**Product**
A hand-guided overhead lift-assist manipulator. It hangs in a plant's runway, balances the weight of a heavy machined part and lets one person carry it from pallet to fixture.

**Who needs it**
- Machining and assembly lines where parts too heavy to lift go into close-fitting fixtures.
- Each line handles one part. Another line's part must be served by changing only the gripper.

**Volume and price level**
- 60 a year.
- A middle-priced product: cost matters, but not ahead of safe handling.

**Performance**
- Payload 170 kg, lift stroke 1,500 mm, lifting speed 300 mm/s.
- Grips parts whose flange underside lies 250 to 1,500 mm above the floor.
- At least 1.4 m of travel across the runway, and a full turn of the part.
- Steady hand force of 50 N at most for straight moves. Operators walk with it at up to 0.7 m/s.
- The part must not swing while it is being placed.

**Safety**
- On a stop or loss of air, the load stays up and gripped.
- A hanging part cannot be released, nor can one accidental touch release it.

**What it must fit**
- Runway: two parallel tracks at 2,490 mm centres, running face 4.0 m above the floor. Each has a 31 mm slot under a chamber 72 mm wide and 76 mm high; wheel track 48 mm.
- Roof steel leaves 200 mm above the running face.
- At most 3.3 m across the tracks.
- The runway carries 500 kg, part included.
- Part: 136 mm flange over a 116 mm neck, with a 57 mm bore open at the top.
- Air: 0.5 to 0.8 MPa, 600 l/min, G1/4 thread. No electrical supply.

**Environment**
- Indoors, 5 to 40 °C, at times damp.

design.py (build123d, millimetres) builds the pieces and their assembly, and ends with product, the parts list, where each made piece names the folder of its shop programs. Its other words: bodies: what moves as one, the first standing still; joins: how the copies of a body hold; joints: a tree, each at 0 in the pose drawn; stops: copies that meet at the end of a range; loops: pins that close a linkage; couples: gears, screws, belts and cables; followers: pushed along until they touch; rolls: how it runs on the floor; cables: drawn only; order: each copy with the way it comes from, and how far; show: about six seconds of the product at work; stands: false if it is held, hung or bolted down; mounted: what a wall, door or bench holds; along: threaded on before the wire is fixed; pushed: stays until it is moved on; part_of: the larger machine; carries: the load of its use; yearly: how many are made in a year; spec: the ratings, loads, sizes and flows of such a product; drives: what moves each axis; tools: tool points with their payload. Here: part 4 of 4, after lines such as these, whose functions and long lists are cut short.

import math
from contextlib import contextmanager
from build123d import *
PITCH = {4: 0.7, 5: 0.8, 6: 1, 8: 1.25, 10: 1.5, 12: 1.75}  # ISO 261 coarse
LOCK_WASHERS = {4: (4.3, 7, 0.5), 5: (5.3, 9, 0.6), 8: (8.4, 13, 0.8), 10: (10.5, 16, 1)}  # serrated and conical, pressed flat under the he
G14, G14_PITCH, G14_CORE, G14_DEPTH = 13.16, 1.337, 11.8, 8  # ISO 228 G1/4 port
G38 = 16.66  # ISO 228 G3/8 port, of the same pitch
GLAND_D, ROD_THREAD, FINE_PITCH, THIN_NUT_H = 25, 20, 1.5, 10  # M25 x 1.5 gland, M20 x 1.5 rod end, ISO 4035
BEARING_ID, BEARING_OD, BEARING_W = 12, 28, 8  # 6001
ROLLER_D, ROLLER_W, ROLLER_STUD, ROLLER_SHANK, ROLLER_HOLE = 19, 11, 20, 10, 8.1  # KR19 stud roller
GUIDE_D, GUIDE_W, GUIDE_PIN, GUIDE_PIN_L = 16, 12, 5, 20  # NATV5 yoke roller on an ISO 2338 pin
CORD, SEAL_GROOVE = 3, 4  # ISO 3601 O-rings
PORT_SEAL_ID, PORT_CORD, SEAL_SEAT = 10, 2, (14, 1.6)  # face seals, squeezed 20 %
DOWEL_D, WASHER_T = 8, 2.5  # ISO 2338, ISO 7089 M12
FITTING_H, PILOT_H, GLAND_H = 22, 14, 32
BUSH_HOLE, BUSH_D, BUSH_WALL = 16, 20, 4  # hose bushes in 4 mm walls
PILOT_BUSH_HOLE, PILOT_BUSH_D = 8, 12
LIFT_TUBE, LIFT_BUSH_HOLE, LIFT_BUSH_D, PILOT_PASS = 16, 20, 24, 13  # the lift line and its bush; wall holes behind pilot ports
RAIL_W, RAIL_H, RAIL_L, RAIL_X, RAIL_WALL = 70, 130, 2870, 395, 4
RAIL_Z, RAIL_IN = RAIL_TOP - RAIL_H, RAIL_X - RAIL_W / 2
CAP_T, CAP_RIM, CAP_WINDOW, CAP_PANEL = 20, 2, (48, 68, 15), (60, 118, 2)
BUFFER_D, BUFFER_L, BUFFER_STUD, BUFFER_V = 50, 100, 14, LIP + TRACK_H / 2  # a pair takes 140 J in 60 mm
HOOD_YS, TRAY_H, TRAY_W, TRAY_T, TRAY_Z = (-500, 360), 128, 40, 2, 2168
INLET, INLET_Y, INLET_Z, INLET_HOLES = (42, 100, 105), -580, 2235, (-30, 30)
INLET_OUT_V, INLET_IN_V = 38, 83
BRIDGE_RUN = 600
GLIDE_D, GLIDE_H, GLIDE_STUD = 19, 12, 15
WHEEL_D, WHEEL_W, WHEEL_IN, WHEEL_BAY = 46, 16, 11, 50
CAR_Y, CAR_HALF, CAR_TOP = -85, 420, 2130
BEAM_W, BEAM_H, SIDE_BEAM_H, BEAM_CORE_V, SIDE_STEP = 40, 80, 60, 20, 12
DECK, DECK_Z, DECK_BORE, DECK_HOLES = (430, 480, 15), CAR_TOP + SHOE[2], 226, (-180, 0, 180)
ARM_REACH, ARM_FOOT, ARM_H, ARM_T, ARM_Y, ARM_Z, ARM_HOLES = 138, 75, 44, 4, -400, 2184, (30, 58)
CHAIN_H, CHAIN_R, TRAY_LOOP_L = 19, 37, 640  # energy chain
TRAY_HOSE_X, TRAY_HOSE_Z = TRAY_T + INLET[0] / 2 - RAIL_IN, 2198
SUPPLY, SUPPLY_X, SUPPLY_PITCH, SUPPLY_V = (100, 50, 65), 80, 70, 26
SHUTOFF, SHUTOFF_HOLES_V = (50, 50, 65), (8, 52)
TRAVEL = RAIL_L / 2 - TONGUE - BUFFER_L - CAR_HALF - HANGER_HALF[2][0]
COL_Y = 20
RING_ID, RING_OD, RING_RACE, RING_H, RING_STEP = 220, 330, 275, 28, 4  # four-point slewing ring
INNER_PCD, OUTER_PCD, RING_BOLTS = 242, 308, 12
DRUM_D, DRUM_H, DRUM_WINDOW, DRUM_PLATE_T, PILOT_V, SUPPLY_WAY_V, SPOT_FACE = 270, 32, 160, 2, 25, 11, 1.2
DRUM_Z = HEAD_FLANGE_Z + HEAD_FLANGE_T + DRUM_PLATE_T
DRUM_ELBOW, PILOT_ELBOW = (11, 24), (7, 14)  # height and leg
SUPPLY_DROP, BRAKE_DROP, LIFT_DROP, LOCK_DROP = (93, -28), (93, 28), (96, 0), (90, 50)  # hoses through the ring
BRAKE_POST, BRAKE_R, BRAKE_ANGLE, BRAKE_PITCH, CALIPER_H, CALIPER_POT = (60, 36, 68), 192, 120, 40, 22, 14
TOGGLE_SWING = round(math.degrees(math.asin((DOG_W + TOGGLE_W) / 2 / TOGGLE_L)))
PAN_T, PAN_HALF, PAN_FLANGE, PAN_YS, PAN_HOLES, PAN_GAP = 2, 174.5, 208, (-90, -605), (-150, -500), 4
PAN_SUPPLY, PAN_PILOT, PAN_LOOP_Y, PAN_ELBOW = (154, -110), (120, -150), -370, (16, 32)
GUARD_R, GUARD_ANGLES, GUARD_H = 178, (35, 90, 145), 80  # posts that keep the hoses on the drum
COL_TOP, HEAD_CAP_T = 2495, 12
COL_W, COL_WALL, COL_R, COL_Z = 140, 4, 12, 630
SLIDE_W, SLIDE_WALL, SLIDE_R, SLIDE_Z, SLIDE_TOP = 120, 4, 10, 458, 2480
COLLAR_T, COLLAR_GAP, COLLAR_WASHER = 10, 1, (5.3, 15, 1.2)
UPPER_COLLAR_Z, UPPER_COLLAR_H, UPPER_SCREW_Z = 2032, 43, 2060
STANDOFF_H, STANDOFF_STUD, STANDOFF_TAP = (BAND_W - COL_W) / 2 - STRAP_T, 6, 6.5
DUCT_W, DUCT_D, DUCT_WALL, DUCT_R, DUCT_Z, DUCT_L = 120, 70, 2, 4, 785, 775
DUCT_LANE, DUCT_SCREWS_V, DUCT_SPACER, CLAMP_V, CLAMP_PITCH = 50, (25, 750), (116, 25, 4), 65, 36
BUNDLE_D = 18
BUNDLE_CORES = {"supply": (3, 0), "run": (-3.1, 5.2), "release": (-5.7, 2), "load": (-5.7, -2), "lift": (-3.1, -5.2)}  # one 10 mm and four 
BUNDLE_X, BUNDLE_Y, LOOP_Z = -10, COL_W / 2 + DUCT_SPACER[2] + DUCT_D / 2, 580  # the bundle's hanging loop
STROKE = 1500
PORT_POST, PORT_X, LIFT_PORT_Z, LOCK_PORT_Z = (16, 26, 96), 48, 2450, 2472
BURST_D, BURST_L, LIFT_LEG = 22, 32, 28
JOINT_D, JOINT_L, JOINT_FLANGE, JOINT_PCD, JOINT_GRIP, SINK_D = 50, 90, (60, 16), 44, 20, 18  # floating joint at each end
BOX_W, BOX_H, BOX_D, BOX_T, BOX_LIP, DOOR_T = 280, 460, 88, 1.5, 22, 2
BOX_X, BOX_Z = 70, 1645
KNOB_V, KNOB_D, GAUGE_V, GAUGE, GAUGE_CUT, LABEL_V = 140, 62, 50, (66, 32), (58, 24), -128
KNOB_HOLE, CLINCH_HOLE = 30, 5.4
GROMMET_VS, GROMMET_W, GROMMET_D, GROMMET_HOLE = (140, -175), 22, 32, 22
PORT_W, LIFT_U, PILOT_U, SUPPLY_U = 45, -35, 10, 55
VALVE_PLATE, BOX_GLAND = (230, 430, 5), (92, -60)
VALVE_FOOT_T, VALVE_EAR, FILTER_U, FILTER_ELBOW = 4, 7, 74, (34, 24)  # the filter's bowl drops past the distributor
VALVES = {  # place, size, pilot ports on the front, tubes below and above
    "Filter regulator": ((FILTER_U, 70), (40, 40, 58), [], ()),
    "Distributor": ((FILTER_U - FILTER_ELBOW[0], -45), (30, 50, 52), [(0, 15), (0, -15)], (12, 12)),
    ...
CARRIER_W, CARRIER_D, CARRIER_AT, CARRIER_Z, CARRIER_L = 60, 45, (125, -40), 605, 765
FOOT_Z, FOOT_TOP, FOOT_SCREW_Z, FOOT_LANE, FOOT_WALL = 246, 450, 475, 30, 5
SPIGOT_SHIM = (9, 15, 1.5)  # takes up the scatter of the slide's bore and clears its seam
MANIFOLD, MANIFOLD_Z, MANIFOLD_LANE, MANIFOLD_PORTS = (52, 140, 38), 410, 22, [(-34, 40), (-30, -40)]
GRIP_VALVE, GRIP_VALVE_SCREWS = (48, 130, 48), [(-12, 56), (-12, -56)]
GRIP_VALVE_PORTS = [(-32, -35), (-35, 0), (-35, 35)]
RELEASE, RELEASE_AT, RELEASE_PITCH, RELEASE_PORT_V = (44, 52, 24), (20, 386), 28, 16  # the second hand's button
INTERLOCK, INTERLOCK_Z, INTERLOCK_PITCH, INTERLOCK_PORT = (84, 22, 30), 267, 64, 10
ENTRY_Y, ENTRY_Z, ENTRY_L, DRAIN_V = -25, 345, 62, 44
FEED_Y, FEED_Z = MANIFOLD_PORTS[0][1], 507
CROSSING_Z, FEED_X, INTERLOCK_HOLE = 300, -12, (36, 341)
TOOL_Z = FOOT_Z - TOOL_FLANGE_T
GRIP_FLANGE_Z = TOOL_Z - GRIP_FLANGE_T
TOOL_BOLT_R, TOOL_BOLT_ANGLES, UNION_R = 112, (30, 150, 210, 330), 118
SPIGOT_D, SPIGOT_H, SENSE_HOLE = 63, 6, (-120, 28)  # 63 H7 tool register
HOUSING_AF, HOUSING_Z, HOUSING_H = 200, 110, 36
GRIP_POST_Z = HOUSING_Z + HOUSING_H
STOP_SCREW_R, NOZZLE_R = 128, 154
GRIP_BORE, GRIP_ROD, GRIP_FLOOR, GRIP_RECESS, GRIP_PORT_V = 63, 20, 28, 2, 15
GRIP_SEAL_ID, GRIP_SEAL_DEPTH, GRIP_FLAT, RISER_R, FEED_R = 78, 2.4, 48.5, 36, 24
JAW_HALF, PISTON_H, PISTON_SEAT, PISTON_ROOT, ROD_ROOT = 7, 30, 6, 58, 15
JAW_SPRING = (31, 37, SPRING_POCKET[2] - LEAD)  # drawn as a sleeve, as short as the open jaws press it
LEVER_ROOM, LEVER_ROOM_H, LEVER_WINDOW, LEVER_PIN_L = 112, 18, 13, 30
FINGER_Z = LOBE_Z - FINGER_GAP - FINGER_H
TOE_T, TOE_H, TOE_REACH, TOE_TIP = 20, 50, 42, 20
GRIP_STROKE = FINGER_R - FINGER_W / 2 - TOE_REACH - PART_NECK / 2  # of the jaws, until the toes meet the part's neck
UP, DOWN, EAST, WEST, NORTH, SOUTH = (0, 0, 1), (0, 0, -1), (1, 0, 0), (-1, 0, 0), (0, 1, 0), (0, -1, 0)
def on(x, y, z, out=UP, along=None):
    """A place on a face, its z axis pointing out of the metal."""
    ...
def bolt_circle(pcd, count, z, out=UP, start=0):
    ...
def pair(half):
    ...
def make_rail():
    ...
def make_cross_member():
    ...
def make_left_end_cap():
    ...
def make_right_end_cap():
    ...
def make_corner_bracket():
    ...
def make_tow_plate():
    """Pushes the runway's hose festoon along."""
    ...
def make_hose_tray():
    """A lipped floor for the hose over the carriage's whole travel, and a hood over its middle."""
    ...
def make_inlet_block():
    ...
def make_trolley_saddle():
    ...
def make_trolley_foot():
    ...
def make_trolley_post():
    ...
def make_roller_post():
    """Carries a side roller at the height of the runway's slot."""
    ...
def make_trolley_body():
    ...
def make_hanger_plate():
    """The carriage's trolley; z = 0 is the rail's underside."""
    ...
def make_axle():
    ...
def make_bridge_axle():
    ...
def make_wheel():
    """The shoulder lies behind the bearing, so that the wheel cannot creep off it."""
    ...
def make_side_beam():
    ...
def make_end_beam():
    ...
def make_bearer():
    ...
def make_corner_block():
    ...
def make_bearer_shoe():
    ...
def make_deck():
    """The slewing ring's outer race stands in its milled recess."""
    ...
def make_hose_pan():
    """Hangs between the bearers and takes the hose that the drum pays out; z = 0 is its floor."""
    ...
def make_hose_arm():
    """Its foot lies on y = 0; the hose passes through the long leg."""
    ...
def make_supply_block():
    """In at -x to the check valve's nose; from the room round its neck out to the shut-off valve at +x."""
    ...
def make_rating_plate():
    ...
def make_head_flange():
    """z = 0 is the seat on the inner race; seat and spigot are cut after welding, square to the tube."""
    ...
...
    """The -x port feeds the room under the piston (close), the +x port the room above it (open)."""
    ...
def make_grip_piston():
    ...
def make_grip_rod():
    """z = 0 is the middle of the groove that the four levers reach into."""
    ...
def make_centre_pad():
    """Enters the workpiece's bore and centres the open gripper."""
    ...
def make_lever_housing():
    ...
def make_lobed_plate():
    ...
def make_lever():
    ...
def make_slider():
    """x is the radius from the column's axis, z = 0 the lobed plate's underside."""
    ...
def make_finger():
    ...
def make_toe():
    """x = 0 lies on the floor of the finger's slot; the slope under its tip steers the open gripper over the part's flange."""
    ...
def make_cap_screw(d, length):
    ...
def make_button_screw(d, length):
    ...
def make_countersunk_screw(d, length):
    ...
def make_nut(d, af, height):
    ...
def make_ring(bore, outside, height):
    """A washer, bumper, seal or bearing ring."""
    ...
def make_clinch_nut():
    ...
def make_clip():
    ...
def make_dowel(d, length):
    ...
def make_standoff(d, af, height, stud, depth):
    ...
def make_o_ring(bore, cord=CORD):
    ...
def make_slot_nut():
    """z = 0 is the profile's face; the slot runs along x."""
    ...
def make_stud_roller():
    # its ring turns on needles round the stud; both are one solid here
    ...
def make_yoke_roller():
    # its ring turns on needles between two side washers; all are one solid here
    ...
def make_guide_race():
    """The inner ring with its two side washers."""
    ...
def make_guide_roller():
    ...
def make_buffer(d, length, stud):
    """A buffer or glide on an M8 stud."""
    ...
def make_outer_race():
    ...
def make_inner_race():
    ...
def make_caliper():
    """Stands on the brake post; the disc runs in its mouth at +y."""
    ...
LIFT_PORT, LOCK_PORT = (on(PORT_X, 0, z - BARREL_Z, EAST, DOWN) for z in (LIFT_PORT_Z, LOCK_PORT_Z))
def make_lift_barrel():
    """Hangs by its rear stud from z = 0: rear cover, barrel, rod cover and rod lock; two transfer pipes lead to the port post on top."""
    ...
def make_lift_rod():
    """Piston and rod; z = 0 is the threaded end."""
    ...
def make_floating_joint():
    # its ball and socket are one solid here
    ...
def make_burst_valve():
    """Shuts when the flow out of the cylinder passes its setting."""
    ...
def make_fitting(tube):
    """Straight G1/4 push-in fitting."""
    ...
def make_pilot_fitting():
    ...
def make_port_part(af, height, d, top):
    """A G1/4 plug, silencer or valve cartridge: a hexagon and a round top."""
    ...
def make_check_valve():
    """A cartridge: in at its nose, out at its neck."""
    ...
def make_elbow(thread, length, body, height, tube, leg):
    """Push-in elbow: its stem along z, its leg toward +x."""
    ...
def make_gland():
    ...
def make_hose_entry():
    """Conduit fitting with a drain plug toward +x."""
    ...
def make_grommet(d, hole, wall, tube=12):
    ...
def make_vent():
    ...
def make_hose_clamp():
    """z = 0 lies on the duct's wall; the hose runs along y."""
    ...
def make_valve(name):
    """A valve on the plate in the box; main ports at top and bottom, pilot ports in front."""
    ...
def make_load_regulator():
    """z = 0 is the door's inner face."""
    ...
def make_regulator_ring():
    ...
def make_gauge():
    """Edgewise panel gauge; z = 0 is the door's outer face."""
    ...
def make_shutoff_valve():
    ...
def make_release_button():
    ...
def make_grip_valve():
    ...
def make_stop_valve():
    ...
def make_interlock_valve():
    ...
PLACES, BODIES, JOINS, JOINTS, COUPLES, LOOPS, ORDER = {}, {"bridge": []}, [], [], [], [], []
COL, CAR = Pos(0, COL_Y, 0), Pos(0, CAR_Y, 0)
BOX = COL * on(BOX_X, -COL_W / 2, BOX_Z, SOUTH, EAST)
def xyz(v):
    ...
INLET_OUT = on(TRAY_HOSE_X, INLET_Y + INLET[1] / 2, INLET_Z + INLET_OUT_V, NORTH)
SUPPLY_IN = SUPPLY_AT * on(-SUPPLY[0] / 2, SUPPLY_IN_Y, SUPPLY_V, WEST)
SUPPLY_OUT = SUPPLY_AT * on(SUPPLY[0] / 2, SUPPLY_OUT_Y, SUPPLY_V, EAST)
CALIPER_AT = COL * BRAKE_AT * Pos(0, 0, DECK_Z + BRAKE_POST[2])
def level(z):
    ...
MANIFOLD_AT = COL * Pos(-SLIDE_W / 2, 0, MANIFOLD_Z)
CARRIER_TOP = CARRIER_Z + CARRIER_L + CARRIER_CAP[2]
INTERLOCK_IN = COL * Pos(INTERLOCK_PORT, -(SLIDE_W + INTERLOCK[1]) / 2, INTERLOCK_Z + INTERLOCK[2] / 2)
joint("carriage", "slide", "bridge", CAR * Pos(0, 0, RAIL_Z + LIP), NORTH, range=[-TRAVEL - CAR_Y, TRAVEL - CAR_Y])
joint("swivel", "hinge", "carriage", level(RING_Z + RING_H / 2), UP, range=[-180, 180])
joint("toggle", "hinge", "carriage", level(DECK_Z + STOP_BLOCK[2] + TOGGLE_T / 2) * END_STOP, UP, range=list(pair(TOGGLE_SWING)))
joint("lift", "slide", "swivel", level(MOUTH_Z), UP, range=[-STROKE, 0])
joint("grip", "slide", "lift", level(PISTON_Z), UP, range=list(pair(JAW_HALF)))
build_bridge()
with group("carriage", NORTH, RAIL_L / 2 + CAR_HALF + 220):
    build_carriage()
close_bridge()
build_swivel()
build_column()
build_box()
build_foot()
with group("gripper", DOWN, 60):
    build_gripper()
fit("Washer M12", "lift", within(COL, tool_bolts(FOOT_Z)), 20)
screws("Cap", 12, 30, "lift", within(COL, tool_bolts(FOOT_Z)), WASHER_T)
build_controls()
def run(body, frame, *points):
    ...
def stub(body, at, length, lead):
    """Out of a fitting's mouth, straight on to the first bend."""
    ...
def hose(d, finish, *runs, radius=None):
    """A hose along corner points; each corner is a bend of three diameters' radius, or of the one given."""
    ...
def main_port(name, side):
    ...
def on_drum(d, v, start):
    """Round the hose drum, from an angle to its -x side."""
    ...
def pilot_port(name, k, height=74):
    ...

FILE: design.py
def hoses():
    black, blue, pale = "black rubber", "#14488c plastic", "#d8dade plastic"
    c, s, l = "carriage", "swivel", "lift"
    top, door, elbow_z, elbow_y = BOX_H / 2, BOX_D - 10, BOX_Z + BOX_H / 2 + 30, -COL_W / 2 - PORT_W
    gu, gv = BOX_GLAND
    (cx, cy), (sx, sy), (px, py), du = CARRIER_AT, PAN_SUPPLY, PAN_PILOT, VALVES["Distributor"][0][0]
    supply_y, supply_z = SUPPLY_IN.position.Y, SUPPLY_IN.position.Z
    valve_x = SUPPLY_X + (SUPPLY[0] + SHUTOFF[0]) / 2
    rise_y = CAR_Y - CAR_HALF + SHUTOFF[1] / 2 + 40
    feed_x, beam_z = MANIFOLD_PORTS[0][0] - SLIDE_W / 2, CAR_TOP - BEAM_H / 2
    outlets = [MANIFOLD_AT * on(x, y, -GRIP_VALVE[2], DOWN) for x, y in GRIP_VALVE_PORTS]

    def in_box(d, *points):
        return hose(d, blue, run(s, BOX, *points))

    def into_gland(core, height):
        return [(gu - BUNDLE_CORES[core][0], gv + BUNDLE_CORES[core][1], w) for w in (height, 10)]

    def into_entry(core, start):
        return run(l, COL * Pos(0, ENTRY_Y, ENTRY_Z), *[(x, *BUNDLE_CORES[core]) for x in (start, SLIDE_W / 2 - 8)])

    def pilot(a, j, b, k, height=74):
        return in_box(4, *pilot_port(a, j, height), *pilot_port(b, k, height)[::-1])

    def in_foot(a, lead, *points, b, last):
        return hose(4, black, stub(l, COL * a, 0, -lead), run(l, COL, *points), stub(l, COL * b, 0, -last)[::-1])

    def run_signal(name, k, du, *points):
        return hose(4, black, run(s, BOX, *pilot_port(name, k), (LIFT_U - 14 + du, 165, 74), (PILOT_U + du, 200, PORT_W), (PILOT_U + du, top + 10, PORT_W)), run(s, COL, *points))

    tray_loop = [*stub("bridge", INLET_OUT, FITTING_H, TRAY_LOOP_L), *run("bridge", Pos(), (TRAY_HOSE_X, INLET_OUT.position.Y + FITTING_H + TRAY_LOOP_L, TRAY_HOSE_Z)),
                 *run(c, Pos(), (TRAY_HOSE_X, ARM_Y + 3, TRAY_HOSE_Z))]
    lift_x = BOX_X + LIFT_U + 32 + 3.1 * LIFT_TUBE

    return [
        hose(CHAIN_H, "black plastic", tray_loop, radius=CHAIN_R),  # the self-supporting energy chain that carries the next hose
        hose(12, black, tray_loop,
             run(c, Pos(), (TRAY_HOSE_X, ARM_Y - 45, TRAY_HOSE_Z), (-258, ARM_Y - 45, TRAY_HOSE_Z), (-258, ARM_Y - 45, beam_z), (-110, ARM_Y - 45, beam_z), (-40, supply_y, supply_z)),
             run(c, SUPPLY_IN, (0, 0, FITTING_H))),
        hose(12, black, run(c, Pos(), (valve_x, rise_y - 40, supply_z), (valve_x, rise_y, supply_z), (valve_x, rise_y + 40, beam_z - 35)), run(c, COL, (*PAN_SUPPLY, beam_z - 35), (*PAN_SUPPLY, DRUM_Z - 14))),
        hose(12, pale, run(s, level(DRUM_Z) * DRUM_SUPPLY, (DRUM_ELBOW[1], 0, DRUM_ELBOW[0])), on_drum(12, SUPPLY_WAY_V, 0),
             run(c, level(DRUM_Z + PAN_ELBOW[0]), (-sx, PAN_LOOP_Y, 0), (sx, PAN_LOOP_Y, 0), (sx, sy - PAN_ELBOW[1], 0))),
        hose(4, pale, run(s, level(DRUM_Z) * DRUM_PILOT, (PILOT_ELBOW[1], 0, PILOT_ELBOW[0])), on_drum(4, PILOT_V, 30),
             run(c, level(DRUM_Z + PILOT_V), (-px, PAN_LOOP_Y + 25, 0), (px, PAN_LOOP_Y + 25, 0), (px, py, 0)),
             run(c, level(DECK_Z + 10), (px, py, 0), (60, -185, 0), (-90, -185, 0), (-170, -60, 0), (-170, 92, 0)), run(c, CALIPER_AT * Pos(0, 28, CALIPER_H + CALIPER_POT / 2), (96, 0, 0), (22, 0, 0))),
        hose(12, black, stub(s, COL * on(*SUPPLY_DROP, DRUM_Z, DOWN), FITTING_H, 55),
             run(s, COL, (BOX_X + SUPPLY_U, SUPPLY_DROP[1], UPPER_SCREW_Z), (BOX_X + SUPPLY_U, SUPPLY_DROP[1], elbow_z), (BOX_X + SUPPLY_U, elbow_y + 32, elbow_z))),
        hose(LIFT_TUBE, black, run(s, COL, (BOX_X + LIFT_U + 32, elbow_y, elbow_z), (lift_x, elbow_y, elbow_z), (lift_x, elbow_y, elbow_z + 80), (*LIFT_DROP, UPPER_SCREW_Z), (*LIFT_DROP, LIFT_PORT_Z - LIFT_LEG))),
        in_box(12, (SUPPLY_U, top - 14, PORT_W), (SUPPLY_U, 195, PORT_W), (FILTER_U + FILTER_ELBOW[0], 150, PORT_W), main_port("Filter regulator", 1)),
        in_box(12, main_port("Filter regulator", -1), main_port("Distributor", 1)),
        in_box(12, main_port("Distributor", -1), (du, -165, PORT_W), (LIFT_U, -165, PORT_W), main_port("Booster", -1)),
        in_box(LIFT_TUBE, main_port("Booster", 1), main_port("Unload valve", -1)),
        in_box(LIFT_TUBE, main_port("Unload valve", 1), main_port("Blocking valve", -1)),
        in_box(LIFT_TUBE, main_port("Blocking valve", 1), (LIFT_U, top - 14, PORT_W)),
        in_box(4, *pilot_port("Distributor", 0, door), (du, KNOB_V, door), (18, KNOB_V, door)),
        in_box(4, (0, KNOB_V - 18, door), (0, GAUGE_V + GAUGE_CUT[1] / 2, door)),
        in_box(4, (-18, KNOB_V, door), (-60, KNOB_V, door), *pilot_port("Selector", 1, door)[::-1]),
        in_box(4, *pilot_port("Distributor", 1, 83), (-45, 20, 83), (-62, 45, 66), (-66, 150, 66), *pilot_port("Tare regulator", 0, 64)[::-1]),
        pilot("Tare regulator", 1, "Selector", 0, 60),
        pilot("Selector", 2, "Booster", 0, 76),
        in_box(4, *pilot_port("Selector", 3, 66), (gu + 18, gv - 25, 66), *into_gland("load", 66)),
        in_box(4, *pilot_port("Blocking valve", 0), (LIFT_U, 20, 74), *into_gland("run", 74)),
        in_box(4, *pilot_port("Blocking valve", 3), (LIFT_U - 12, -25, 74), (25, -76, 74), *into_gland("lift", 78)),
        in_box(4, *pilot_port("Unload valve", 0), (10, -15, 68), (gu + 26, -18, 68), *into_gland("release", 64)),
        pilot("Blocking valve", 1, "Lock timer", 0, 73),
        in_box(10, (du + 15, gv, PORT_W), *into_gland("supply", PORT_W)),
        run_signal("Lock timer", 1, -2.5, (96, -95, elbow_z), (112, -80, elbow_z + 30), (112, LOCK_DROP[1], elbow_z + 70), (100, LOCK_DROP[1], UPPER_SCREW_Z + 20), (*LOCK_DROP, DECK_Z - 30),
                   (*LOCK_DROP, LOCK_PORT_Z), (LOCK_DROP[0], 14, LOCK_PORT_Z)),
        run_signal("Blocking valve", 2, 2.5, (101, -98, elbow_z), (118, -85, elbow_z + 24), (118, BRAKE_DROP[1], elbow_z + 55), (*BRAKE_DROP, DECK_Z - 30), (*BRAKE_DROP, DRUM_Z - PILOT_H)),
        hose(BUNDLE_D, black, run(s, BOX, (gu, gv, 10)),
             run(s, COL, (BOX_X + gu, BUNDLE_Y, BOX_Z + gv), (BUNDLE_X, BUNDLE_Y, BOX_Z + gv), (BUNDLE_X, BUNDLE_Y, DUCT_Z)),
             run(l, COL, (BUNDLE_X, BUNDLE_Y, LOOP_Z), (cx, BUNDLE_Y, LOOP_Z), (cx, BUNDLE_Y, CARRIER_TOP + 100), (cx, cy, CARRIER_TOP + 100), (cx, cy, ENTRY_Z + 160),
                 (cx + 78, ENTRY_Y, ENTRY_Z), (SLIDE_W / 2 + ENTRY_L - 8, ENTRY_Y, ENTRY_Z))),
        hose(10, blue, run(l, COL, (feed_x, FEED_Y, MANIFOLD_Z + MANIFOLD[2] + FITTING_H), (feed_x, FEED_Y, FEED_Z), (FEED_X, FEED_Y, FEED_Z), (FEED_X, FEED_Y, ENTRY_Z)), into_entry("supply", FEED_X)),
        hose(4, black, stub(l, COL * MANIFOLD_PILOT, -PILOT_H, -14), stub(l, COL * STOP_PORTS[1], 0, -92)[::-1]),
        in_foot(STOP_PORTS[0], 96, b=GRIP_PORTS["run"], last=24),
        hose(4, black, stub(l, COL * GRIP_PORTS["run on"], 0, -70), into_entry("run", 28)),
        hose(4, black, stub(l, COL * GRIP_PORTS["load"], 0, -30), into_entry("load", 10)),
        in_foot(GRIP_PORTS["release"], SLIDE_W / 2 + RELEASE_AT[0] - 20, b=RELEASE_PORTS[1], last=40),
        hose(4, black, stub(l, COL * RELEASE_PORTS[2], 0, -50), into_entry("release", 36)),
        in_foot(RELEASE_PORTS[0], 30, b=INTERLOCK_WAYS[1], last=90),
        in_foot(INTERLOCK_WAYS[0], 30, b=GRIP_PORTS["open"], last=25),
        hose(4, black, stub(l, INTERLOCK_IN, PILOT_H, 10), run(l, COL * INTERLOCK_BUSH, (0, 0, 18)), into_entry("lift", INTERLOCK_HOLE[0])),
        hose(10, pale, stub(l, outlets[0], 0, 20), stub(l, COL * Pos(-UNION_R, 0, TOOL_Z), FITTING_H, 20)[::-1]),
        hose(10, black, stub(l, outlets[1], 0, MANIFOLD_Z - GRIP_VALVE[2] - CROSSING_Z), run(l, COL, (UNION_R, 0, CROSSING_Z), (UNION_R, 0, TOOL_Z + FITTING_H))),
        hose(10, blue, stub(l, outlets[2], 0, 20), run(l, COL, (*SENSE_HOLE, FOOT_Z + 30), (*SENSE_HOLE, GRIP_FLANGE_Z - 20)), stub(l, COL * Pos(-NOZZLE_R, 0, HOUSING_Z), FITTING_H, 18)[::-1]),
        *[hose(10, black, run(l, COL * Rot(0, 0, a), (UNION_R, 0, GRIP_FLANGE_Z - FITTING_H), (UNION_R, 0, GRIP_POST_Z + GRIP_PORT_V), (GRIP_FLAT + FITTING_H, 0, GRIP_POST_Z + GRIP_PORT_V))) for a in (0, 180)],
    ]


# ---- Pieces
YELLOW, GREY, DARK, BLACK = "#d2bf2f paint", "#8d8e92 paint", "#44464b paint", "#17181a paint"
RAIL_GREY, GREY_ANODISED, BLACK_ANODISED = "#70747b anodised aluminium", "#939498 anodised aluminium", "#17181a anodised aluminium"
LIGHT, STEEL = "aluminium", "zinc steel"
ALU, PROFILE, ALU_SHEET, STRONG_ALU = "aluminium 6061-T6", "aluminium 6063-T6", "aluminium 5052-H32", "aluminium 7075-T6"
MILD, TRACK, SHEET, TOUGH, ACETAL = "mild steel S235", "structural steel S355", "steel DC01", "alloy steel 42CrMo4", "acetal (POM)"
MADE = {
    "Rail": (PROFILE, RAIL_GREY),
    "Cross member": (PROFILE, RAIL_GREY),
    "Left end cap": (ALU, BLACK_ANODISED),
    "Right end cap": (ALU, BLACK_ANODISED),
    "Corner bracket": (PROFILE, RAIL_GREY),
    "Tow plate": (ALU, YELLOW),
    "Hose tray": (ALU_SHEET, YELLOW),
    "Inlet block": (ALU, LIGHT),
    "Trolley saddle": (ALU, GREY_ANODISED),
    "Trolley foot": (STRONG_ALU, GREY_ANODISED),
    "Trolley post": (ALU, GREY_ANODISED),
    "Roller post": (ALU, GREY_ANODISED),
    "Trolley body": (STRONG_ALU, GREY_ANODISED),
    "Hanger plate": (STRONG_ALU, GREY_ANODISED),
    "Axle": ("steel C45", "steel"),
    "Bridge axle": ("steel C45", "steel"),
    "Wheel": (ACETAL, "#77787b plastic"),
    "Side beam": (PROFILE, LIGHT),
    "End beam": (PROFILE, RAIL_GREY),
    "Bearer": (PROFILE, LIGHT),
    "Corner block": (ALU, GREY_ANODISED),
    "Bearer shoe": (ALU, LIGHT),
    "Deck": (ALU_SHEET, YELLOW),
    "Hose arm": (MILD, STEEL),
    "Supply block": (ALU, GREY_ANODISED),
    "Rating plate": (ALU_SHEET, LIGHT),
    "Head flange": (MILD, YELLOW),
    "Drum plate": (ALU_SHEET, LIGHT),
    "Hose drum": (ALU, LIGHT),
    "Hose pan": (ALU_SHEET, LIGHT),
    "Stop block": (ALU, LIGHT),
    "Stop toggle": (MILD, STEEL),
    "Stop sleeve": ("steel C45", STEEL),
    "Brake disc": ("stainless steel 304", "stainless steel"),
    "Brake post": (ALU, LIGHT),
    "Head tube": (MILD, YELLOW),
    "Head cap": (MILD, YELLOW),
    "Cap plug": (ACETAL, "black plastic"),
    "Upper collar": (ALU, GREY_ANODISED),
    "Lower collar": (ALU, GREY_ANODISED),
    "Wide splice plate": (ALU_SHEET, LIGHT),
    "Narrow splice plate": (ALU_SHEET, BLACK_ANODISED),
    "Column": (TRACK, YELLOW),
    "Column shim": (ALU_SHEET, LIGHT),
    "Lower band": (SHEET, GREY),
    "Front strap": (SHEET, GREY),
    "Rear strap": (SHEET, GREY),
    "Roller holder": ("steel C45", "blackened steel"),
    "Guide shim": ("stainless steel 304", "stainless steel"),
    "Slide": (TRACK, YELLOW),
    "Duct": (PROFILE, DARK),
    "Duct spacer": (ALU_SHEET, BLACK_ANODISED),
    "Box": (SHEET, YELLOW),
    "Door": (SHEET, YELLOW),
    "Door stiffener": (MILD, STEEL),
    "Door hook": (SHEET, STEEL),
    "Valve plate": (ALU_SHEET, LIGHT),
    "Hose carrier": (PROFILE, "#595a5f anodised aluminium"),
    "Carrier foot": (ALU, BLACK_ANODISED),
    "Nut plate": (MILD, STEEL),
    "Carrier cap": (ALU, BLACK_ANODISED),
    "Rod plate": (MILD, DARK),
    "Foot tube": (MILD, DARK),
    "Tool flange": (MILD, "#a9aaae paint"),
    "Manifold": (ALU, LIGHT),
    "Gripper flange": (ALU, LIGHT),
    "Flange key": (MILD, STEEL),
    "Hex post": (ALU, LIGHT),
    "Round post": (MILD, STEEL),
    "Grip barrel": (ALU, "#44464b anodised aluminium"),
    "Grip piston": ("brass C360", "brass"),
    "Grip rod": (TOUGH, "steel"),
    "Centre pad": (MILD, STEEL),
    "Lever housing": (STRONG_ALU, LIGHT),
    "Lobed plate": (STRONG_ALU, LIGHT),
    "Lever": (TOUGH, "blackened steel"),
    "Slider": (TOUGH, "steel"),
    "Finger": (TOUGH, "steel"),
    "Toe": (TOUGH, "steel"),
}


def thread(d, start, end, pitch=None, male=False):
    return {"male": male, "d": d, "pitch": pitch or PITCH[d], "from": xyz(start), "to": xyz(end)}


def tapped(places, d, depth, pitch=None):
    return [thread(d, at.position, (at * Pos(0, 0, -depth)).position, pitch) for at in places]


def stud(d, length, pitch=None):
    return [thread(d, (0, 0, 0), (0, 0, -length), pitch, True)]


def unit(name, material, finish, grams, threads=()):
    return {"bought": name, "material": material, "finish": finish, "grams": grams, "threads": list(threads)}


BUSHES = {  # flange, hole, wall, tube
    "Hose bush": (BUSH_D, BUSH_HOLE, BUSH_WALL, 12),
    "Foot bush": (BUSH_D, BUSH_HOLE, FOOT_WALL, 12),
    "Deck bush": (BUSH_D, BUSH_HOLE, DECK[2], 12),
    "Lift bush": (LIFT_BUSH_D, LIFT_BUSH_HOLE, BUSH_WALL, LIFT_TUBE),
    "Pilot bush": (PILOT_BUSH_D, PILOT_BUSH_HOLE, BUSH_WALL, 4),
    "Foot pilot bush": (PILOT_BUSH_D, PILOT_BUSH_HOLE, FOOT_WALL, 4),
    "Pan pilot bush": (PILOT_BUSH_D, PILOT_BUSH_HOLE, PAN_T, 4),
}
G14_STUD = stud(G14, 7, G14_PITCH)
SLEWING_RING = "four-point slewing ring bearing 220 x 330 x 32, ungeared, lip-sealed"
LIFT_CYLINDER = "low-friction air cylinder 100 x 25 x 1500, 1 MPa, with rear stud, bumpers and spring-applied rod lock"
GUIDE_ROLLER = "yoke track roller NATV5-PP 5 x 16 x 12, sealed"
BOUGHT = {
    **{name: {"bought": {"Cap": "ISO4762", "Button": "ISO7380", "Countersunk": "ISO10642"}[name.split()[0]] + " " + name.split()[-1]} for name in PLACES if " screw M" in name},
    "Nut M5": {"bought": "ISO4032 M5"},
    "Nut M10": {"bought": "ISO4032 M10"},
    "Thin nut M20": {"bought": "ISO4035 M20x1.5"},
    "Nut M8": {"bought": "ISO4032 M8"},
    "Lock nut M8": {"bought": "ISO4035 M8"},
    "Washer M10": {"bought": "ISO7089 M10"},
    "Washer M12": {"bought": "ISO7089 M12"},
    "Clinch nut M4": {"bought": "CLINCH M4"},
    "Dowel 8x24": {"bought": "ISO2338 8x24"},
    "Lever pin": {"bought": "ISO2338 8x30"},
    "Roller pin": {"bought": f"ISO2338 {GUIDE_PIN}x{GUIDE_PIN_L}"},
    "Bearing inner ring": {"bought": "BEARING 6001"},
    "Bearing outer ring": {"bought": "BEARING 6001"},
    "Port seal": {"bought": f"ORING {PORT_SEAL_ID}x{PORT_CORD}"},
    "Barrel seal": {"bought": f"ORING {GRIP_SEAL_ID}x{CORD}"},
    "Piston seal": {"bought": f"ORING {PISTON_ROOT}x{CORD}"},
    "Rod seal": {"bought": f"ORING {ROD_ROOT}x{CORD}"},
    "Axle clip": {**unit("circlip DIN 471 12 x 1", "spring steel", "blackened steel", 0.5), "flexible": True},
    **{f"Lock washer M{d}": unit("serrated conical lock washer M{}, {} x {} x {}".format(d, *LOCK_WASHERS[d]), "spring steel", "blackened steel", grams) for d, grams in ((4, 0.1), (5, 0.2), (8, 0.5), (10, 0.9))},
    "Collar washer": unit("large washer ISO 7093 M5", "steel", "blackened steel", 1.5),
    "Jaw spring": unit("compression spring, wire 3, mean diameter 34, free length 50, 6 N/mm, ends ground", "spring steel", "blackened steel", 33),
    "Spigot shim": unit("shim rings DIN 988 9 x 15, stacked to suit", "steel", "steel", 1.3),
    "Guide roller": unit(GUIDE_ROLLER, "steel", "steel", 10),
    "Guide race": unit(GUIDE_ROLLER, "steel", "steel", 5),
    "Side roller": unit("yoke track roller NATR10-PP 10 x 30 x 15, sealed", "steel", "steel", 64),
    "Roof glide": unit("polyamide glide 19 x 12 on an M8 stud", "PA6", "#8d8e92 plastic", 11, stud(8, GLIDE_STUD)),
    "Band standoff": unit("hexagon standoff M5 x 8, male and female", "steel", STEEL, 3.5, stud(5, STANDOFF_STUD) + tapped([on(0, 0, STANDOFF_H)], 5, STANDOFF_TAP)),
    "Guard post": unit("hexagon standoff M6 x 80, male and female", "steel", STEEL, 54, stud(6, 12)),
    "Slot nut": unit("T-slot nut, slot 8, M8", "steel", STEEL, 12, [thread(8, (0, 0, -2), (0, 0, -11))]),
    "Stud roller": unit("stud track roller KR19, sealed", "steel", "steel", 29, [thread(8, (0, 0, -ROLLER_SHANK), (0, 0, -ROLLER_STUD), male=True)]),
    "Buffer": unit("cellular polyurethane buffer 50 x 100 with steel face plate and M8 stud", "polyurethane foam", "black rubber", 190, stud(8, BUFFER_STUD)),
    "Slewing ring outer race": unit(SLEWING_RING, "steel", "blackened steel", 5400, tapped(bolt_circle(OUTER_PCD, RING_BOLTS, RING_H), 10, RING_H)),
    "Slewing ring inner race": unit(SLEWING_RING, "steel", "blackened steel", 4700, tapped(bolt_circle(INNER_PCD, RING_BOLTS, RING_H), 10, RING_H)),
    "Brake caliper": unit("spring-applied, air-released disc brake caliper, 800 N", "aluminium", BLACK, 700),
    "Lift cylinder barrel": unit(LIFT_CYLINDER, "aluminium", LIGHT, 10500, stud(ROD_THREAD, -THIN_NUT_H - JOINT_GRIP, FINE_PITCH) + tapped([LIFT_PORT], G38, 10, G14_PITCH) + tapped([LOCK_PORT], 5, 8)),
    "Lift cylinder rod": unit(LIFT_CYLINDER, "steel", "chrome", 7900, stud(ROD_THREAD, -40, FINE_PITCH)),
    "Floating joint": unit("flange-type floating joint M20 x 1.5, 11 kN", "steel", STEEL, 1100, tapped(joint_bolts(0, DOWN), 8, JOINT_FLANGE[1] - 1) + tapped([on(0, 0, JOINT_L)], ROD_THREAD, JOINT_GRIP + 5, FINE_PITCH)),
    "Burst valve": unit("hose-burst valve G3/8, shuts above 1400 l/min", "brass", "brass", 70, stud(G38, 9, G14_PITCH) + tapped([on(0, 0, BURST_L)], G38, 10, G14_PITCH)),
    "Fitting 12": unit("push-in fitting G1/4 for 12 mm tube", "brass", "brass", 30, G14_STUD),
    "Fitting 10": unit("push-in fitting G1/4 for 10 mm tube", "brass", "brass", 28, G14_STUD),
    "Pilot fitting": unit("push-in fitting M5 for 4 mm tube", "brass", "brass", 5, stud(5, 4)),
    "Port plug": unit("blanking plug G1/4", "steel", STEEL, 16, G14_STUD),
    "Silencer": unit("exhaust silencer G1/4", "steel", "stainless steel", 45, G14_STUD),
    "Check valve": unit("check valve cartridge G1/4, 1 MPa", "steel", "stainless steel", 90, G14_STUD),
    "Lift elbow": unit("push-in swivel elbow G3/8 for 16 mm tube", "brass", "black plastic", 60, stud(G38, 8, G14_PITCH)),
    "Lock elbow": unit("long push-in swivel elbow M5 for 4 mm tube", "brass", "black plastic", 12, stud(5, 4)),
    "Box elbow": unit("push-in bulkhead elbow M20 x 1.5 for 12 mm tube", "brass", "#12509e plastic", 80, stud(ROD_THREAD, 14, FINE_PITCH)),
    "Box lift elbow": unit("push-in bulkhead elbow M25 x 1.5 for 16 mm tube", "brass", "#12509e plastic", 105, stud(GLAND_D, 14, FINE_PITCH)),
    "Drum elbow": unit("push-in swivel elbow G1/4 for 12 mm tube", "brass", "black plastic", 35, G14_STUD),
    "Pilot elbow": unit("push-in swivel elbow M5 for 4 mm tube", "brass", "black plastic", 6, stud(5, 4)),
    "Pan elbow": unit("low push-in bulkhead elbow M20 x 1.5 for 12 mm tube", "brass", "black plastic", 65, stud(ROD_THREAD, 14, FINE_PITCH)),
    "Gland": unit("hose gland M25 x 1.5", "brass", "stainless steel", 70, stud(GLAND_D, 10, FINE_PITCH)),
    "Gland nut": unit("gland lock nut M25 x 1.5", "brass", "stainless steel", 12, [thread(GLAND_D, (0, 0, 0), (0, 0, 5), FINE_PITCH)]),
    "Hose entry": unit("conduit gland M25 x 1.5 with drain", "PA6", "black plastic", 60, stud(GLAND_D, 8, FINE_PITCH)),
    "Grommet": unit("rubber grommet 22", "rubber EPDM", "black rubber", 4),
    "Exhaust vent": unit("snap-in enclosure vent with silencer, 12 mm hole", "PA6", "black plastic", 6),
    **{name: unit(f"rubber grommet {hole} for {wall} mm wall", "rubber EPDM", "black rubber", 2) for name, (_, hole, wall, _) in BUSHES.items()},
    "Hose clamp": unit("pipe clamp block for 18 mm hose, M5 inserts", "PP", "black plastic", 55, tapped([on(x, 0, 0, DOWN) for x in pair(CLAMP_PITCH / 2)], 5, 14)),
    "Filter regulator": unit("air filter regulator, 5 micron, 1 MPa, 12 mm push-in", "aluminium", "#c9ccd0 paint", 450),
    "Distributor": unit("push-in air distributor 12 / 10 / 4 mm", "aluminium", LIGHT, 160),
    "Booster": unit("pilot-operated relieving precision air regulator, 0.8 MPa, 16 mm outlet", "aluminium", "#c9ccd0 paint", 640),
    "Unload valve": unit("air-piloted 3/2 valve, normally open, spring return, with exhaust throttle, 16 mm push-in", "aluminium", LIGHT, 230),
    "Blocking valve": unit("air-piloted 2/2 blocking valve, normally shut, with gauge port on its outlet and triple pilot port, 16 mm push-in", "aluminium", LIGHT, 260),
    "Lock timer": unit("pneumatic on-delay valve, 6 s, vents at once", "aluminium", LIGHT, 90),
    "Selector": unit("air-piloted 3/2 selector valve, spring return, with 0.5 s on-delay", "aluminium", LIGHT, 110),

    "Tare regulator": unit("pilot air regulator, 0.2 MPa", "aluminium", "#c9ccd0 paint", 140),
    "Load regulator": unit("panel pilot air regulator, 0.4 MPa", "aluminium", DARK, 160, [thread(KNOB_HOLE, (0, 0, 0), (0, 0, DOOR_T + 8), FINE_PITCH, True)]),
    "Regulator ring": unit("panel ring nut M30 x 1.5", "aluminium", "#1672d0 plastic", 45, [thread(KNOB_HOLE, (0, 0, 0), (0, 0, 10), FINE_PITCH)]),
    "Gauge": unit("edgewise panel pressure gauge, 0.6 MPa", "ABS", "black plastic", 50),
    "Shutoff valve": unit("lockable 3/2 shut-off air valve, flange mounted, 1 MPa", "aluminium", BLACK, 320),
    "Grip valve": unit("bistable air-piloted 5/2 valve with two sunk 3/2 push buttons and back-pressure sensor, flange mounted", "aluminium", "#232c38 paint", 700),
    "Stop valve": unit("toggle 3/2 air stop valve", "aluminium", LIGHT, 260),
    "Release button": unit("sunk push-button 3/2 air valve, spring return, two outlets", "aluminium", "#232c38 paint", 130),
    "Interlock valve": unit("air-piloted 3/2 valve, normally open, adjustable switching pressure", "aluminium", LIGHT, 140, tapped([on(INTERLOCK_PORT, -INTERLOCK[1] / 2, INTERLOCK[2] / 2)], 5, 8)),
}


def copies(name, piece):
    return [at * piece for at in PLACES[name]]


if __name__ == "__main__":
    assembly = Compound(children=[
        *copies("Rail", make_rail()),  # Rail
        *copies("Cross member", make_cross_member()),  # Cross member
        *copies("Left end cap", make_left_end_cap()),  # Left end cap
        *copies("Right end cap", make_right_end_cap()),  # Right end cap
        *copies("Corner bracket", make_corner_bracket()),  # Corner bracket
        *copies("Tow plate", make_tow_plate()),  # Tow plate
        *copies("Hose tray", make_hose_tray()),  # Hose tray
        *copies("Inlet block", make_inlet_block()),  # Inlet block
        *copies("Trolley saddle", make_trolley_saddle()),  # Trolley saddle
        *copies("Trolley foot", make_trolley_foot()),  # Trolley foot
        *copies("Trolley post", make_trolley_post()),  # Trolley post
        *copies("Roller post", make_roller_post()),  # Roller post
        *copies("Trolley body", make_trolley_body()),  # Trolley body
        *copies("Hanger plate", make_hanger_plate()),  # Hanger plate
        *copies("Axle", make_axle()),  # Axle
        *copies("Bridge axle", make_bridge_axle()),  # Bridge axle
        *copies("Wheel", make_wheel()),  # Wheel
        *copies("Side beam", make_side_beam()),  # Side beam
        *copies("End beam", make_end_beam()),  # End beam
        *copies("Bearer", make_bearer()),  # Bearer
        *copies("Corner block", make_corner_block()),  # Corner block
        *copies("Bearer shoe", make_bearer_shoe()),  # Bearer shoe
        *copies("Deck", make_deck()),  # Deck
        *copies("Hose arm", make_hose_arm()),  # Hose arm
        *copies("Supply block", make_supply_block()),  # Supply block
        *copies("Rating plate", make_rating_plate()),  # Rating plate
        *copies("Head flange", make_head_flange()),  # Head flange
        *copies("Drum plate", make_drum_plate()),  # Drum plate
        *copies("Hose drum", make_hose_drum()),  # Hose drum
        *copies("Hose pan", make_hose_pan()),  # Hose pan
        *copies("Stop block", make_stop_block()),  # Stop block
        *copies("Stop toggle", make_stop_toggle()),  # Stop toggle
        *copies("Stop sleeve", make_stop_sleeve()),  # Stop sleeve
        *copies("Brake disc", make_brake_disc()),  # Brake disc
        *copies("Brake post", make_brake_post()),  # Brake post
        *copies("Head tube", make_head_tube()),  # Head tube
        *copies("Head cap", make_head_cap()),  # Head cap
        *copies("Cap plug", make_cap_plug()),  # Cap plug
        *copies("Upper collar", make_upper_collar()),  # Upper collar
        *copies("Lower collar", make_lower_collar()),  # Lower collar
        *copies("Wide splice plate", make_wide_splice_plate()),  # Wide splice plate
        *copies("Narrow splice plate", make_narrow_splice_plate()),  # Narrow splice plate
        *copies("Column", make_column()),  # Column
        *copies("Column shim", make_column_shim()),  # Column shim
        *copies("Lower band", make_lower_band()),  # Lower band
        *copies("Front strap", make_front_strap()),  # Front strap
        *copies("Rear strap", make_rear_strap()),  # Rear strap
        *copies("Roller holder", make_roller_holder()),  # Roller holder
        *copies("Guide shim", make_guide_shim()),  # Guide shim
        *copies("Slide", make_slide()),  # Slide
        *copies("Duct", make_duct()),  # Duct
        *copies("Duct spacer", make_duct_spacer()),  # Duct spacer
        *copies("Box", make_box()),  # Box
        *copies("Door", make_door()),  # Door
        *copies("Door stiffener", make_door_stiffener()),  # Door stiffener
        *copies("Door hook", make_door_hook()),  # Door hook
        *copies("Valve plate", make_valve_plate()),  # Valve plate
        *copies("Hose carrier", make_hose_carrier()),  # Hose carrier
        *copies("Carrier foot", make_carrier_foot()),  # Carrier foot
        *copies("Nut plate", make_nut_plate()),  # Nut plate
        *copies("Carrier cap", make_carrier_cap()),  # Carrier cap
        *copies("Rod plate", make_rod_plate()),  # Rod plate
        *copies("Foot tube", make_foot_tube()),  # Foot tube
        *copies("Tool flange", make_tool_flange()),  # Tool flange
        *copies("Manifold", make_manifold()),  # Manifold
        *copies("Gripper flange", make_gripper_flange()),  # Gripper flange
        *copies("Flange key", make_flange_key()),  # Flange key
        *copies("Hex post", make_hex_post()),  # Hex post
        *copies("Round post", make_round_post()),  # Round post
        *copies("Grip barrel", make_grip_barrel()),  # Grip barrel
        *copies("Grip piston", make_grip_piston()),  # Grip piston
        *copies("Grip rod", make_grip_rod()),  # Grip rod
        *copies("Centre pad", make_centre_pad()),  # Centre pad
        *copies("Lever housing", make_lever_housing()),  # Lever housing
        *copies("Lobed plate", make_lobed_plate()),  # Lobed plate
        *copies("Lever", make_lever()),  # Lever
        *copies("Slider", make_slider()),  # Slider
        *copies("Finger", make_finger()),  # Finger
        *copies("Toe", make_toe()),  # Toe
        *copies("Nut M5", make_nut(5, 8, 4.7)),  # Nut M5
        *copies("Nut M10", make_nut(10, 16, 8.4)),  # Nut M10
        *copies("Thin nut M20", make_nut(20, 30, THIN_NUT_H)),  # Thin nut M20
        *copies("Washer M12", make_ring(13, 24, WASHER_T)),  # Washer M12
        *copies("Nut M8", make_nut(8, 13, 6.8)),  # Nut M8
        *copies("Lock nut M8", make_nut(8, 13, 4)),  # Lock nut M8
        *copies("Washer M10", make_ring(10.5, 20, 2)),  # Washer M10
        *copies("Collar washer", make_ring(*COLLAR_WASHER)),  # Collar washer
        *copies("Lock washer M4", make_ring(*LOCK_WASHERS[4])),  # Lock washer M4
        *copies("Lock washer M5", make_ring(*LOCK_WASHERS[5])),  # Lock washer M5
        *copies("Lock washer M8", make_ring(*LOCK_WASHERS[8])),  # Lock washer M8
        *copies("Lock washer M10", make_ring(*LOCK_WASHERS[10])),  # Lock washer M10
        *copies("Spigot shim", make_ring(*SPIGOT_SHIM)),  # Spigot shim
        *copies("Port seal", make_o_ring(PORT_SEAL_ID, PORT_CORD)),  # Port seal
        *copies("Clinch nut M4", make_clinch_nut()),  # Clinch nut M4
        *copies("Axle clip", make_clip()),  # Axle clip
        *copies("Jaw spring", make_ring(*JAW_SPRING)),  # Jaw spring
        *copies("Dowel 8x24", make_dowel(DOWEL_D, 24)),  # Dowel 8x24
        *copies("Lever pin", make_dowel(DOWEL_D, LEVER_PIN_L)),  # Lever pin
        *copies("Roller pin", make_dowel(GUIDE_PIN, GUIDE_PIN_L)),  # Roller pin
        *copies("Bearing inner ring", make_ring(BEARING_ID, 17.1, BEARING_W)),  # Bearing inner ring
        *copies("Bearing outer ring", make_ring(17.2, BEARING_OD, BEARING_W)),  # Bearing outer ring
        *copies("Barrel seal", make_o_ring(GRIP_SEAL_ID)),  # Barrel seal
        *copies("Piston seal", make_o_ring(PISTON_ROOT)),  # Piston seal
        *copies("Rod seal", make_o_ring(ROD_ROOT)),  # Rod seal
        *copies("Slot nut", make_slot_nut()),  # Slot nut
        *copies("Stud roller", make_stud_roller()),  # Stud roller
        *copies("Side roller", make_yoke_roller()),  # Side roller
        *copies("Guide roller", make_guide_roller()),  # Guide roller
        *copies("Guide race", make_guide_race()),  # Guide race
        *copies("Buffer", make_buffer(BUFFER_D, BUFFER_L, BUFFER_STUD)),  # Buffer
        *copies("Roof glide", make_buffer(GLIDE_D, GLIDE_H, GLIDE_STUD)),  # Roof glide
        *copies("Band standoff", make_standoff(5, 8, STANDOFF_H, STANDOFF_STUD, STANDOFF_TAP)),  # Band standoff
        *copies("Guard post", make_standoff(6, 10, GUARD_H, 12, 12)),  # Guard post
        *copies("Slewing ring outer race", make_outer_race()),  # Slewing ring outer race
        *copies("Slewing ring inner race", make_inner_race()),  # Slewing ring inner race
        *copies("Brake caliper", make_caliper()),  # Brake caliper
        *copies("Lift cylinder barrel", make_lift_barrel()),  # Lift cylinder barrel
        *copies("Lift cylinder rod", make_lift_rod()),  # Lift cylinder rod
        *copies("Floating joint", make_floating_joint()),  # Floating joint
        *copies("Fitting 12", make_fitting(12)),  # Fitting 12
        *copies("Fitting 10", make_fitting(10)),  # Fitting 10
        *copies("Pilot fitting", make_pilot_fitting()),  # Pilot fitting
        *copies("Port plug", make_port_part(17, 5, 14, 6)),  # Port plug
        *copies("Silencer", make_port_part(30, 8, 28, 24)),  # Silencer
        *copies("Check valve", make_check_valve()),  # Check valve
        *copies("Burst valve", make_burst_valve()),  # Burst valve
        *copies("Lift elbow", make_elbow(G38, 8, 20, LIFT_DROP[0] - PORT_X - BURST_L, LIFT_TUBE, LIFT_LEG)),  # Lift elbow
        *copies("Lock elbow", make_elbow(5, 4, 8, LOCK_DROP[0] - PORT_X, 4, 14)),  # Lock elbow
        *copies("Box elbow", make_elbow(ROD_THREAD, 14, 30, 30, 12, 32)),  # Box elbow
        *copies("Box lift elbow", make_elbow(GLAND_D, 14, 30, 30, LIFT_TUBE, 32)),  # Box lift elbow
        *copies("Drum elbow", make_elbow(G14, 7, 16, DRUM_ELBOW[0], 12, DRUM_ELBOW[1])),  # Drum elbow
        *copies("Pilot elbow", make_elbow(5, 4, 8, PILOT_ELBOW[0], 4, PILOT_ELBOW[1])),  # Pilot elbow
        *copies("Pan elbow", make_elbow(ROD_THREAD, 14, 26, PAN_ELBOW[0], 12, PAN_ELBOW[1])),  # Pan elbow
        *copies("Gland", make_gland()),  # Gland
        *copies("Gland nut", make_nut(GLAND_D, 32, 5)),  # Gland nut
        *copies("Hose entry", make_hose_entry()),  # Hose entry
        *copies("Grommet", make_grommet(GROMMET_D, GROMMET_HOLE, BOX_T)),  # Grommet
        *copies("Exhaust vent", make_vent()),  # Exhaust vent
        *copies("Hose bush", make_grommet(*BUSHES["Hose bush"])),  # Hose bush
        *copies("Foot bush", make_grommet(*BUSHES["Foot bush"])),  # Foot bush
        *copies("Deck bush", make_grommet(*BUSHES["Deck bush"])),  # Deck bush
        *copies("Lift bush", make_grommet(*BUSHES["Lift bush"])),  # Lift bush
        *copies("Pilot bush", make_grommet(*BUSHES["Pilot bush"])),  # Pilot bush
        *copies("Foot pilot bush", make_grommet(*BUSHES["Foot pilot bush"])),  # Foot pilot bush
        *copies("Pan pilot bush", make_grommet(*BUSHES["Pan pilot bush"])),  # Pan pilot bush
        *copies("Hose clamp", make_hose_clamp()),  # Hose clamp
        *copies("Filter regulator", make_valve("Filter regulator")),  # Filter regulator
        *copies("Distributor", make_valve("Distributor")),  # Distributor
        *copies("Booster", make_valve("Booster")),  # Booster
        *copies("Unload valve", make_valve("Unload valve")),  # Unload valve
        *copies("Blocking valve", make_valve("Blocking valve")),  # Blocking valve
        *copies("Lock timer", make_valve("Lock timer")),  # Lock timer
        *copies("Selector", make_valve("Selector")),  # Selector
        *copies("Tare regulator", make_valve("Tare regulator")),  # Tare regulator
        *copies("Load regulator", make_load_regulator()),  # Load regulator
        *copies("Regulator ring", make_regulator_ring()),  # Regulator ring
        *copies("Gauge", make_gauge()),  # Gauge
        *copies("Shutoff valve", make_shutoff_valve()),  # Shutoff valve
        *copies("Grip valve", make_grip_valve()),  # Grip valve
        *copies("Stop valve", make_stop_valve()),  # Stop valve
        *copies("Release button", make_release_button()),  # Release button
        *copies("Interlock valve", make_interlock_valve()),  # Interlock valve
        *copies("Button screw M4x8", make_button_screw(4, 8)),  # Button screw M4x8
        *copies("Button screw M4x10", make_button_screw(4, 10)),  # Button screw M4x10
        *copies("Button screw M5x8", make_button_screw(5, 8)),  # Button screw M5x8
        *copies("Button screw M5x10", make_button_screw(5, 10)),  # Button screw M5x10
        *copies("Button screw M5x12", make_button_screw(5, 12)),  # Button screw M5x12
        *copies("Button screw M5x20", make_button_screw(5, 20)),  # Button screw M5x20
        *copies("Button screw M8x12", make_button_screw(8, 12)),  # Button screw M8x12
        *copies("Button screw M8x16", make_button_screw(8, 16)),  # Button screw M8x16
        *copies("Button screw M8x20", make_button_screw(8, 20)),  # Button screw M8x20
        *copies("Cap screw M4x8", make_cap_screw(4, 8)),  # Cap screw M4x8
        *copies("Cap screw M5x8", make_cap_screw(5, 8)),  # Cap screw M5x8
        *copies("Cap screw M5x30", make_cap_screw(5, 30)),  # Cap screw M5x30
        *copies("Cap screw M5x60", make_cap_screw(5, 60)),  # Cap screw M5x60
        *copies("Cap screw M6x20", make_cap_screw(6, 20)),  # Cap screw M6x20
        *copies("Cap screw M6x30", make_cap_screw(6, 30)),  # Cap screw M6x30
        *copies("Cap screw M6x40", make_cap_screw(6, 40)),  # Cap screw M6x40
        *copies("Cap screw M8x12", make_cap_screw(8, 12)),  # Cap screw M8x12
        *copies("Cap screw M8x14", make_cap_screw(8, 14)),  # Cap screw M8x14
        *copies("Cap screw M8x16", make_cap_screw(8, 16)),  # Cap screw M8x16
        *copies("Cap screw M8x20", make_cap_screw(8, 20)),  # Cap screw M8x20
        *copies("Cap screw M8x25", make_cap_screw(8, 25)),  # Cap screw M8x25
        *copies("Cap screw M8x30", make_cap_screw(8, 30)),  # Cap screw M8x30
        *copies("Cap screw M8x35", make_cap_screw(8, 35)),  # Cap screw M8x35
        *copies("Cap screw M8x40", make_cap_screw(8, 40)),  # Cap screw M8x40
        *copies("Cap screw M8x45", make_cap_screw(8, 45)),  # Cap screw M8x45
        *copies("Cap screw M8x55", make_cap_screw(8, 55)),  # Cap screw M8x55
        *copies("Cap screw M8x75", make_cap_screw(8, 75)),  # Cap screw M8x75
        *copies("Cap screw M8x80", make_cap_screw(8, 80)),  # Cap screw M8x80
        *copies("Cap screw M8x90", make_cap_screw(8, 90)),  # Cap screw M8x90
        *copies("Cap screw M8x100", make_cap_screw(8, 100)),  # Cap screw M8x100
        *copies("Cap screw M8x110", make_cap_screw(8, 110)),  # Cap screw M8x110
        *copies("Cap screw M10x25", make_cap_screw(10, 25)),  # Cap screw M10x25
        *copies("Cap screw M10x30", make_cap_screw(10, 30)),  # Cap screw M10x30
        *copies("Cap screw M10x65", make_cap_screw(10, 65)),  # Cap screw M10x65
        *copies("Cap screw M10x70", make_cap_screw(10, 70)),  # Cap screw M10x70
        *copies("Cap screw M10x80", make_cap_screw(10, 80)),  # Cap screw M10x80
        *copies("Cap screw M12x20", make_cap_screw(12, 20)),  # Cap screw M12x20
        *copies("Cap screw M12x30", make_cap_screw(12, 30)),  # Cap screw M12x30
        *copies("Countersunk screw M4x10", make_countersunk_screw(4, 10)),  # Countersunk screw M4x10
        *copies("Countersunk screw M8x20", make_countersunk_screw(8, 20)),  # Countersunk screw M8x20
    ])

product = {
    "name": "T-shaped overhead lift-assist manipulator, 170 kg",
    "yearly": 60,
    "pieces": {**{name: {"folder": name.lower().replace(" ", "_"), "material": material, "finish": finish} for name, (material, finish) in MADE.items()}, **BOUGHT},
    "bodies": BODIES,
    "joins": JOINS,  # a "snap" is a circlip in its groove, the lip of a grommet or vent, or the gauge's catches
    "joints": JOINTS,
    "loops": LOOPS,
    "couples": COUPLES,
    "followers": [{"joint": "toggle", "between": ["Stop toggle-1", "Head flange-1"], "pushed": True}],
    "rolls": {"along": list(EAST), "wheels": []},
    "stops": [
        {"joint": "carriage", "at": -TRAVEL - CAR_Y, "between": ["Hanger plate-1", "Buffer-1"]},
        {"joint": "carriage", "at": TRAVEL - CAR_Y, "between": ["Hanger plate-2", "Buffer-2"]},
        {"joint": "swivel", "at": 180, "between": ["Stop toggle-1", "Stop sleeve-2"]},  # the head flange's dog pushes the toggle on to the sleeve
        {"joint": "swivel", "at": -180, "between": ["Stop toggle-1", "Stop sleeve-3"]},
        {"joint": "toggle", "at": -TOGGLE_SWING, "between": ["Stop toggle-1", "Stop sleeve-2"]},
        {"joint": "toggle", "at": TOGGLE_SWING, "between": ["Stop toggle-1", "Stop sleeve-3"]},
        {"joint": "lift", "at": 0, "between": ["Lift cylinder rod-1", "Lift cylinder barrel-1"]},
        {"joint": "lift", "at": -STROKE, "between": ["Lift cylinder rod-1", "Lift cylinder barrel-1"]},
        {"joint": "grip", "at": JAW_HALF, "between": ["Grip piston-1", "Gripper flange-1"]},
        {"joint": "grip", "at": -JAW_HALF, "between": ["Grip piston-1", "Grip barrel-1"]},
    ],
    "drives": [  # rated at 0.5 MPa, peak at 0.8 MPa, on the rod side of each piston
        {"joint": "lift", "by": ["Lift cylinder barrel-1", "Lift cylinder rod-1"], "rated": 3680, "peak": 5890, "speed": 300, "brake": True},  # it only balances; the hand sets the motion
        {"joint": "grip", "by": ["Grip barrel-1", "Grip piston-1"], "rated": 1400, "peak": 2240, "speed": 28},
    ],
    "tools": [{"on": "Lobed plate-1", "at": [0, COL_Y, FINGER_Z + TOE_TIP], "payload_kg": 170}],  # for a part with a 136 flange over a 116 neck and a 57 bore
    # One supply and no electrics: shop air, 0.5 to 0.8 MPa, up to 600 l/min, at the inlet block's G1/4 port.
    # Supply, 12 mm: inlet block, energy chain in the tray, check and shut-off valve, loop in the pan, hose drum, filter regulator, distributor.
    # Lift, 16 mm and unthrottled: booster, unload valve, blocking valve, burst valve in the cylinder's port, rod side; 0.11 MPa balances the tool, 0.34 MPa the rated load.
    # Balance pilot, 4 mm: tare or load regulator (with the gauge), selector, booster.
    # Tool, 18 mm bundle: the supply to the manifold, and the run, release, load and lift pilots.
    # Close and open, 10 mm: from the grip valve straight to the lower and the upper room of the grip barrel.
    # Load pilot: the sensor, fed from the close line, signals only while the slider's land shuts its nozzle, with the toes within 0.5 of the part's neck.
    #   The selector waits 0.5 s, and jaws that close on nothing pass the land in 0.04 s; with the part lost it falls back to tare at once.
    # Release pilot: the run pilot through both release buttons in series, only while two hands hold them. It turns the unload valve, which lets the cylinder
    #   down through a throttle of its own at 150 mm/s; let go, the load floats again. The jaws stay clamped all this time.
    # Lift pilot: the cylinder's pressure, from the blocking valve's outlet, keeps the interlock valve shut; below 0.13 MPa, with the part set down,
    #   that passes the release pilot on to the grip valve, which opens the jaws.
    # Run pilot: manifold, stop valve, then the buttons, the blocking valve, the caliper (over the drum) and, through the lock timer, the rod lock.
    #   Vented, valve, caliper and lock shut and the buttons are dead. Restored, the lock holds for 6 s; the cylinder fills in 4 s at most.
    "cables": hoses(),
    "order": ORDER,  # every screw and nut that has no lock washer or lock nut goes in with thread locker, every port thread with sealant
    "show": [
        {"move": {"swivel": -40, "lift": -1200, "grip": -JAW_HALF}, "seconds": 1.6},
        {"move": {"grip": GRIP_STROKE}, "seconds": 0.5},
        {"move": {"lift": -200}, "seconds": 1.3},
        {"move": {"carriage": 880, "swivel": 150, "roll": BRIDGE_RUN, **{f"wheel {k + 1}": math.degrees(2 * BRIDGE_RUN / WHEEL_D) for k in range(16)}}, "seconds": 1.8},
        {"move": {"lift": -800}, "seconds": 0.9},
        {"move": {"grip": -JAW_HALF}, "seconds": 0.5},
    ],
    "carries": [{"on": [f"Toe-{k}" for k in (1, 2, 3, 4)], "newtons": 1670}],
    "stands": False,
    "part_of": "overhead runway",
    "mounted": [f"Trolley body-{k}" for k in (1, 2, 3, 4)],  # the runway carries them by their wheels and lets them roll
    "spec": {
        "grams": 245000,
        "size": [None, RAIL_L + 2 * CAP_T, COL_TOP - FINGER_Z],
        "mates": [["Inlet block-1", "G1/4"]],
        "work": [{"drive": "grip", "by": "fluid", "out": "jaw 1", "travel": 2 * JAW_HALF, "newtons": 300, "rated": 1400}],
        "loads": [{"in": "Grip barrel-1", "bar": 8}],
        "flows": [{"of": "air", "bar": 8, "in": xyz((a * Pos(0, 0, -3)).position), "out": xyz((b * Pos(0, 0, -3)).position), "bore": bore} for a, b, bore in (
            (on(TRAY_T - RAIL_IN, INLET_Y, INLET_Z + INLET_IN_V, WEST), INLET_OUT, 5),
            (SUPPLY_IN, SUPPLY_OUT, 3.5),
            (level(DRUM_Z) * DRUM_SUPPLY, COL * on(*SUPPLY_DROP, DRUM_Z, DOWN), 5))],
    },
}
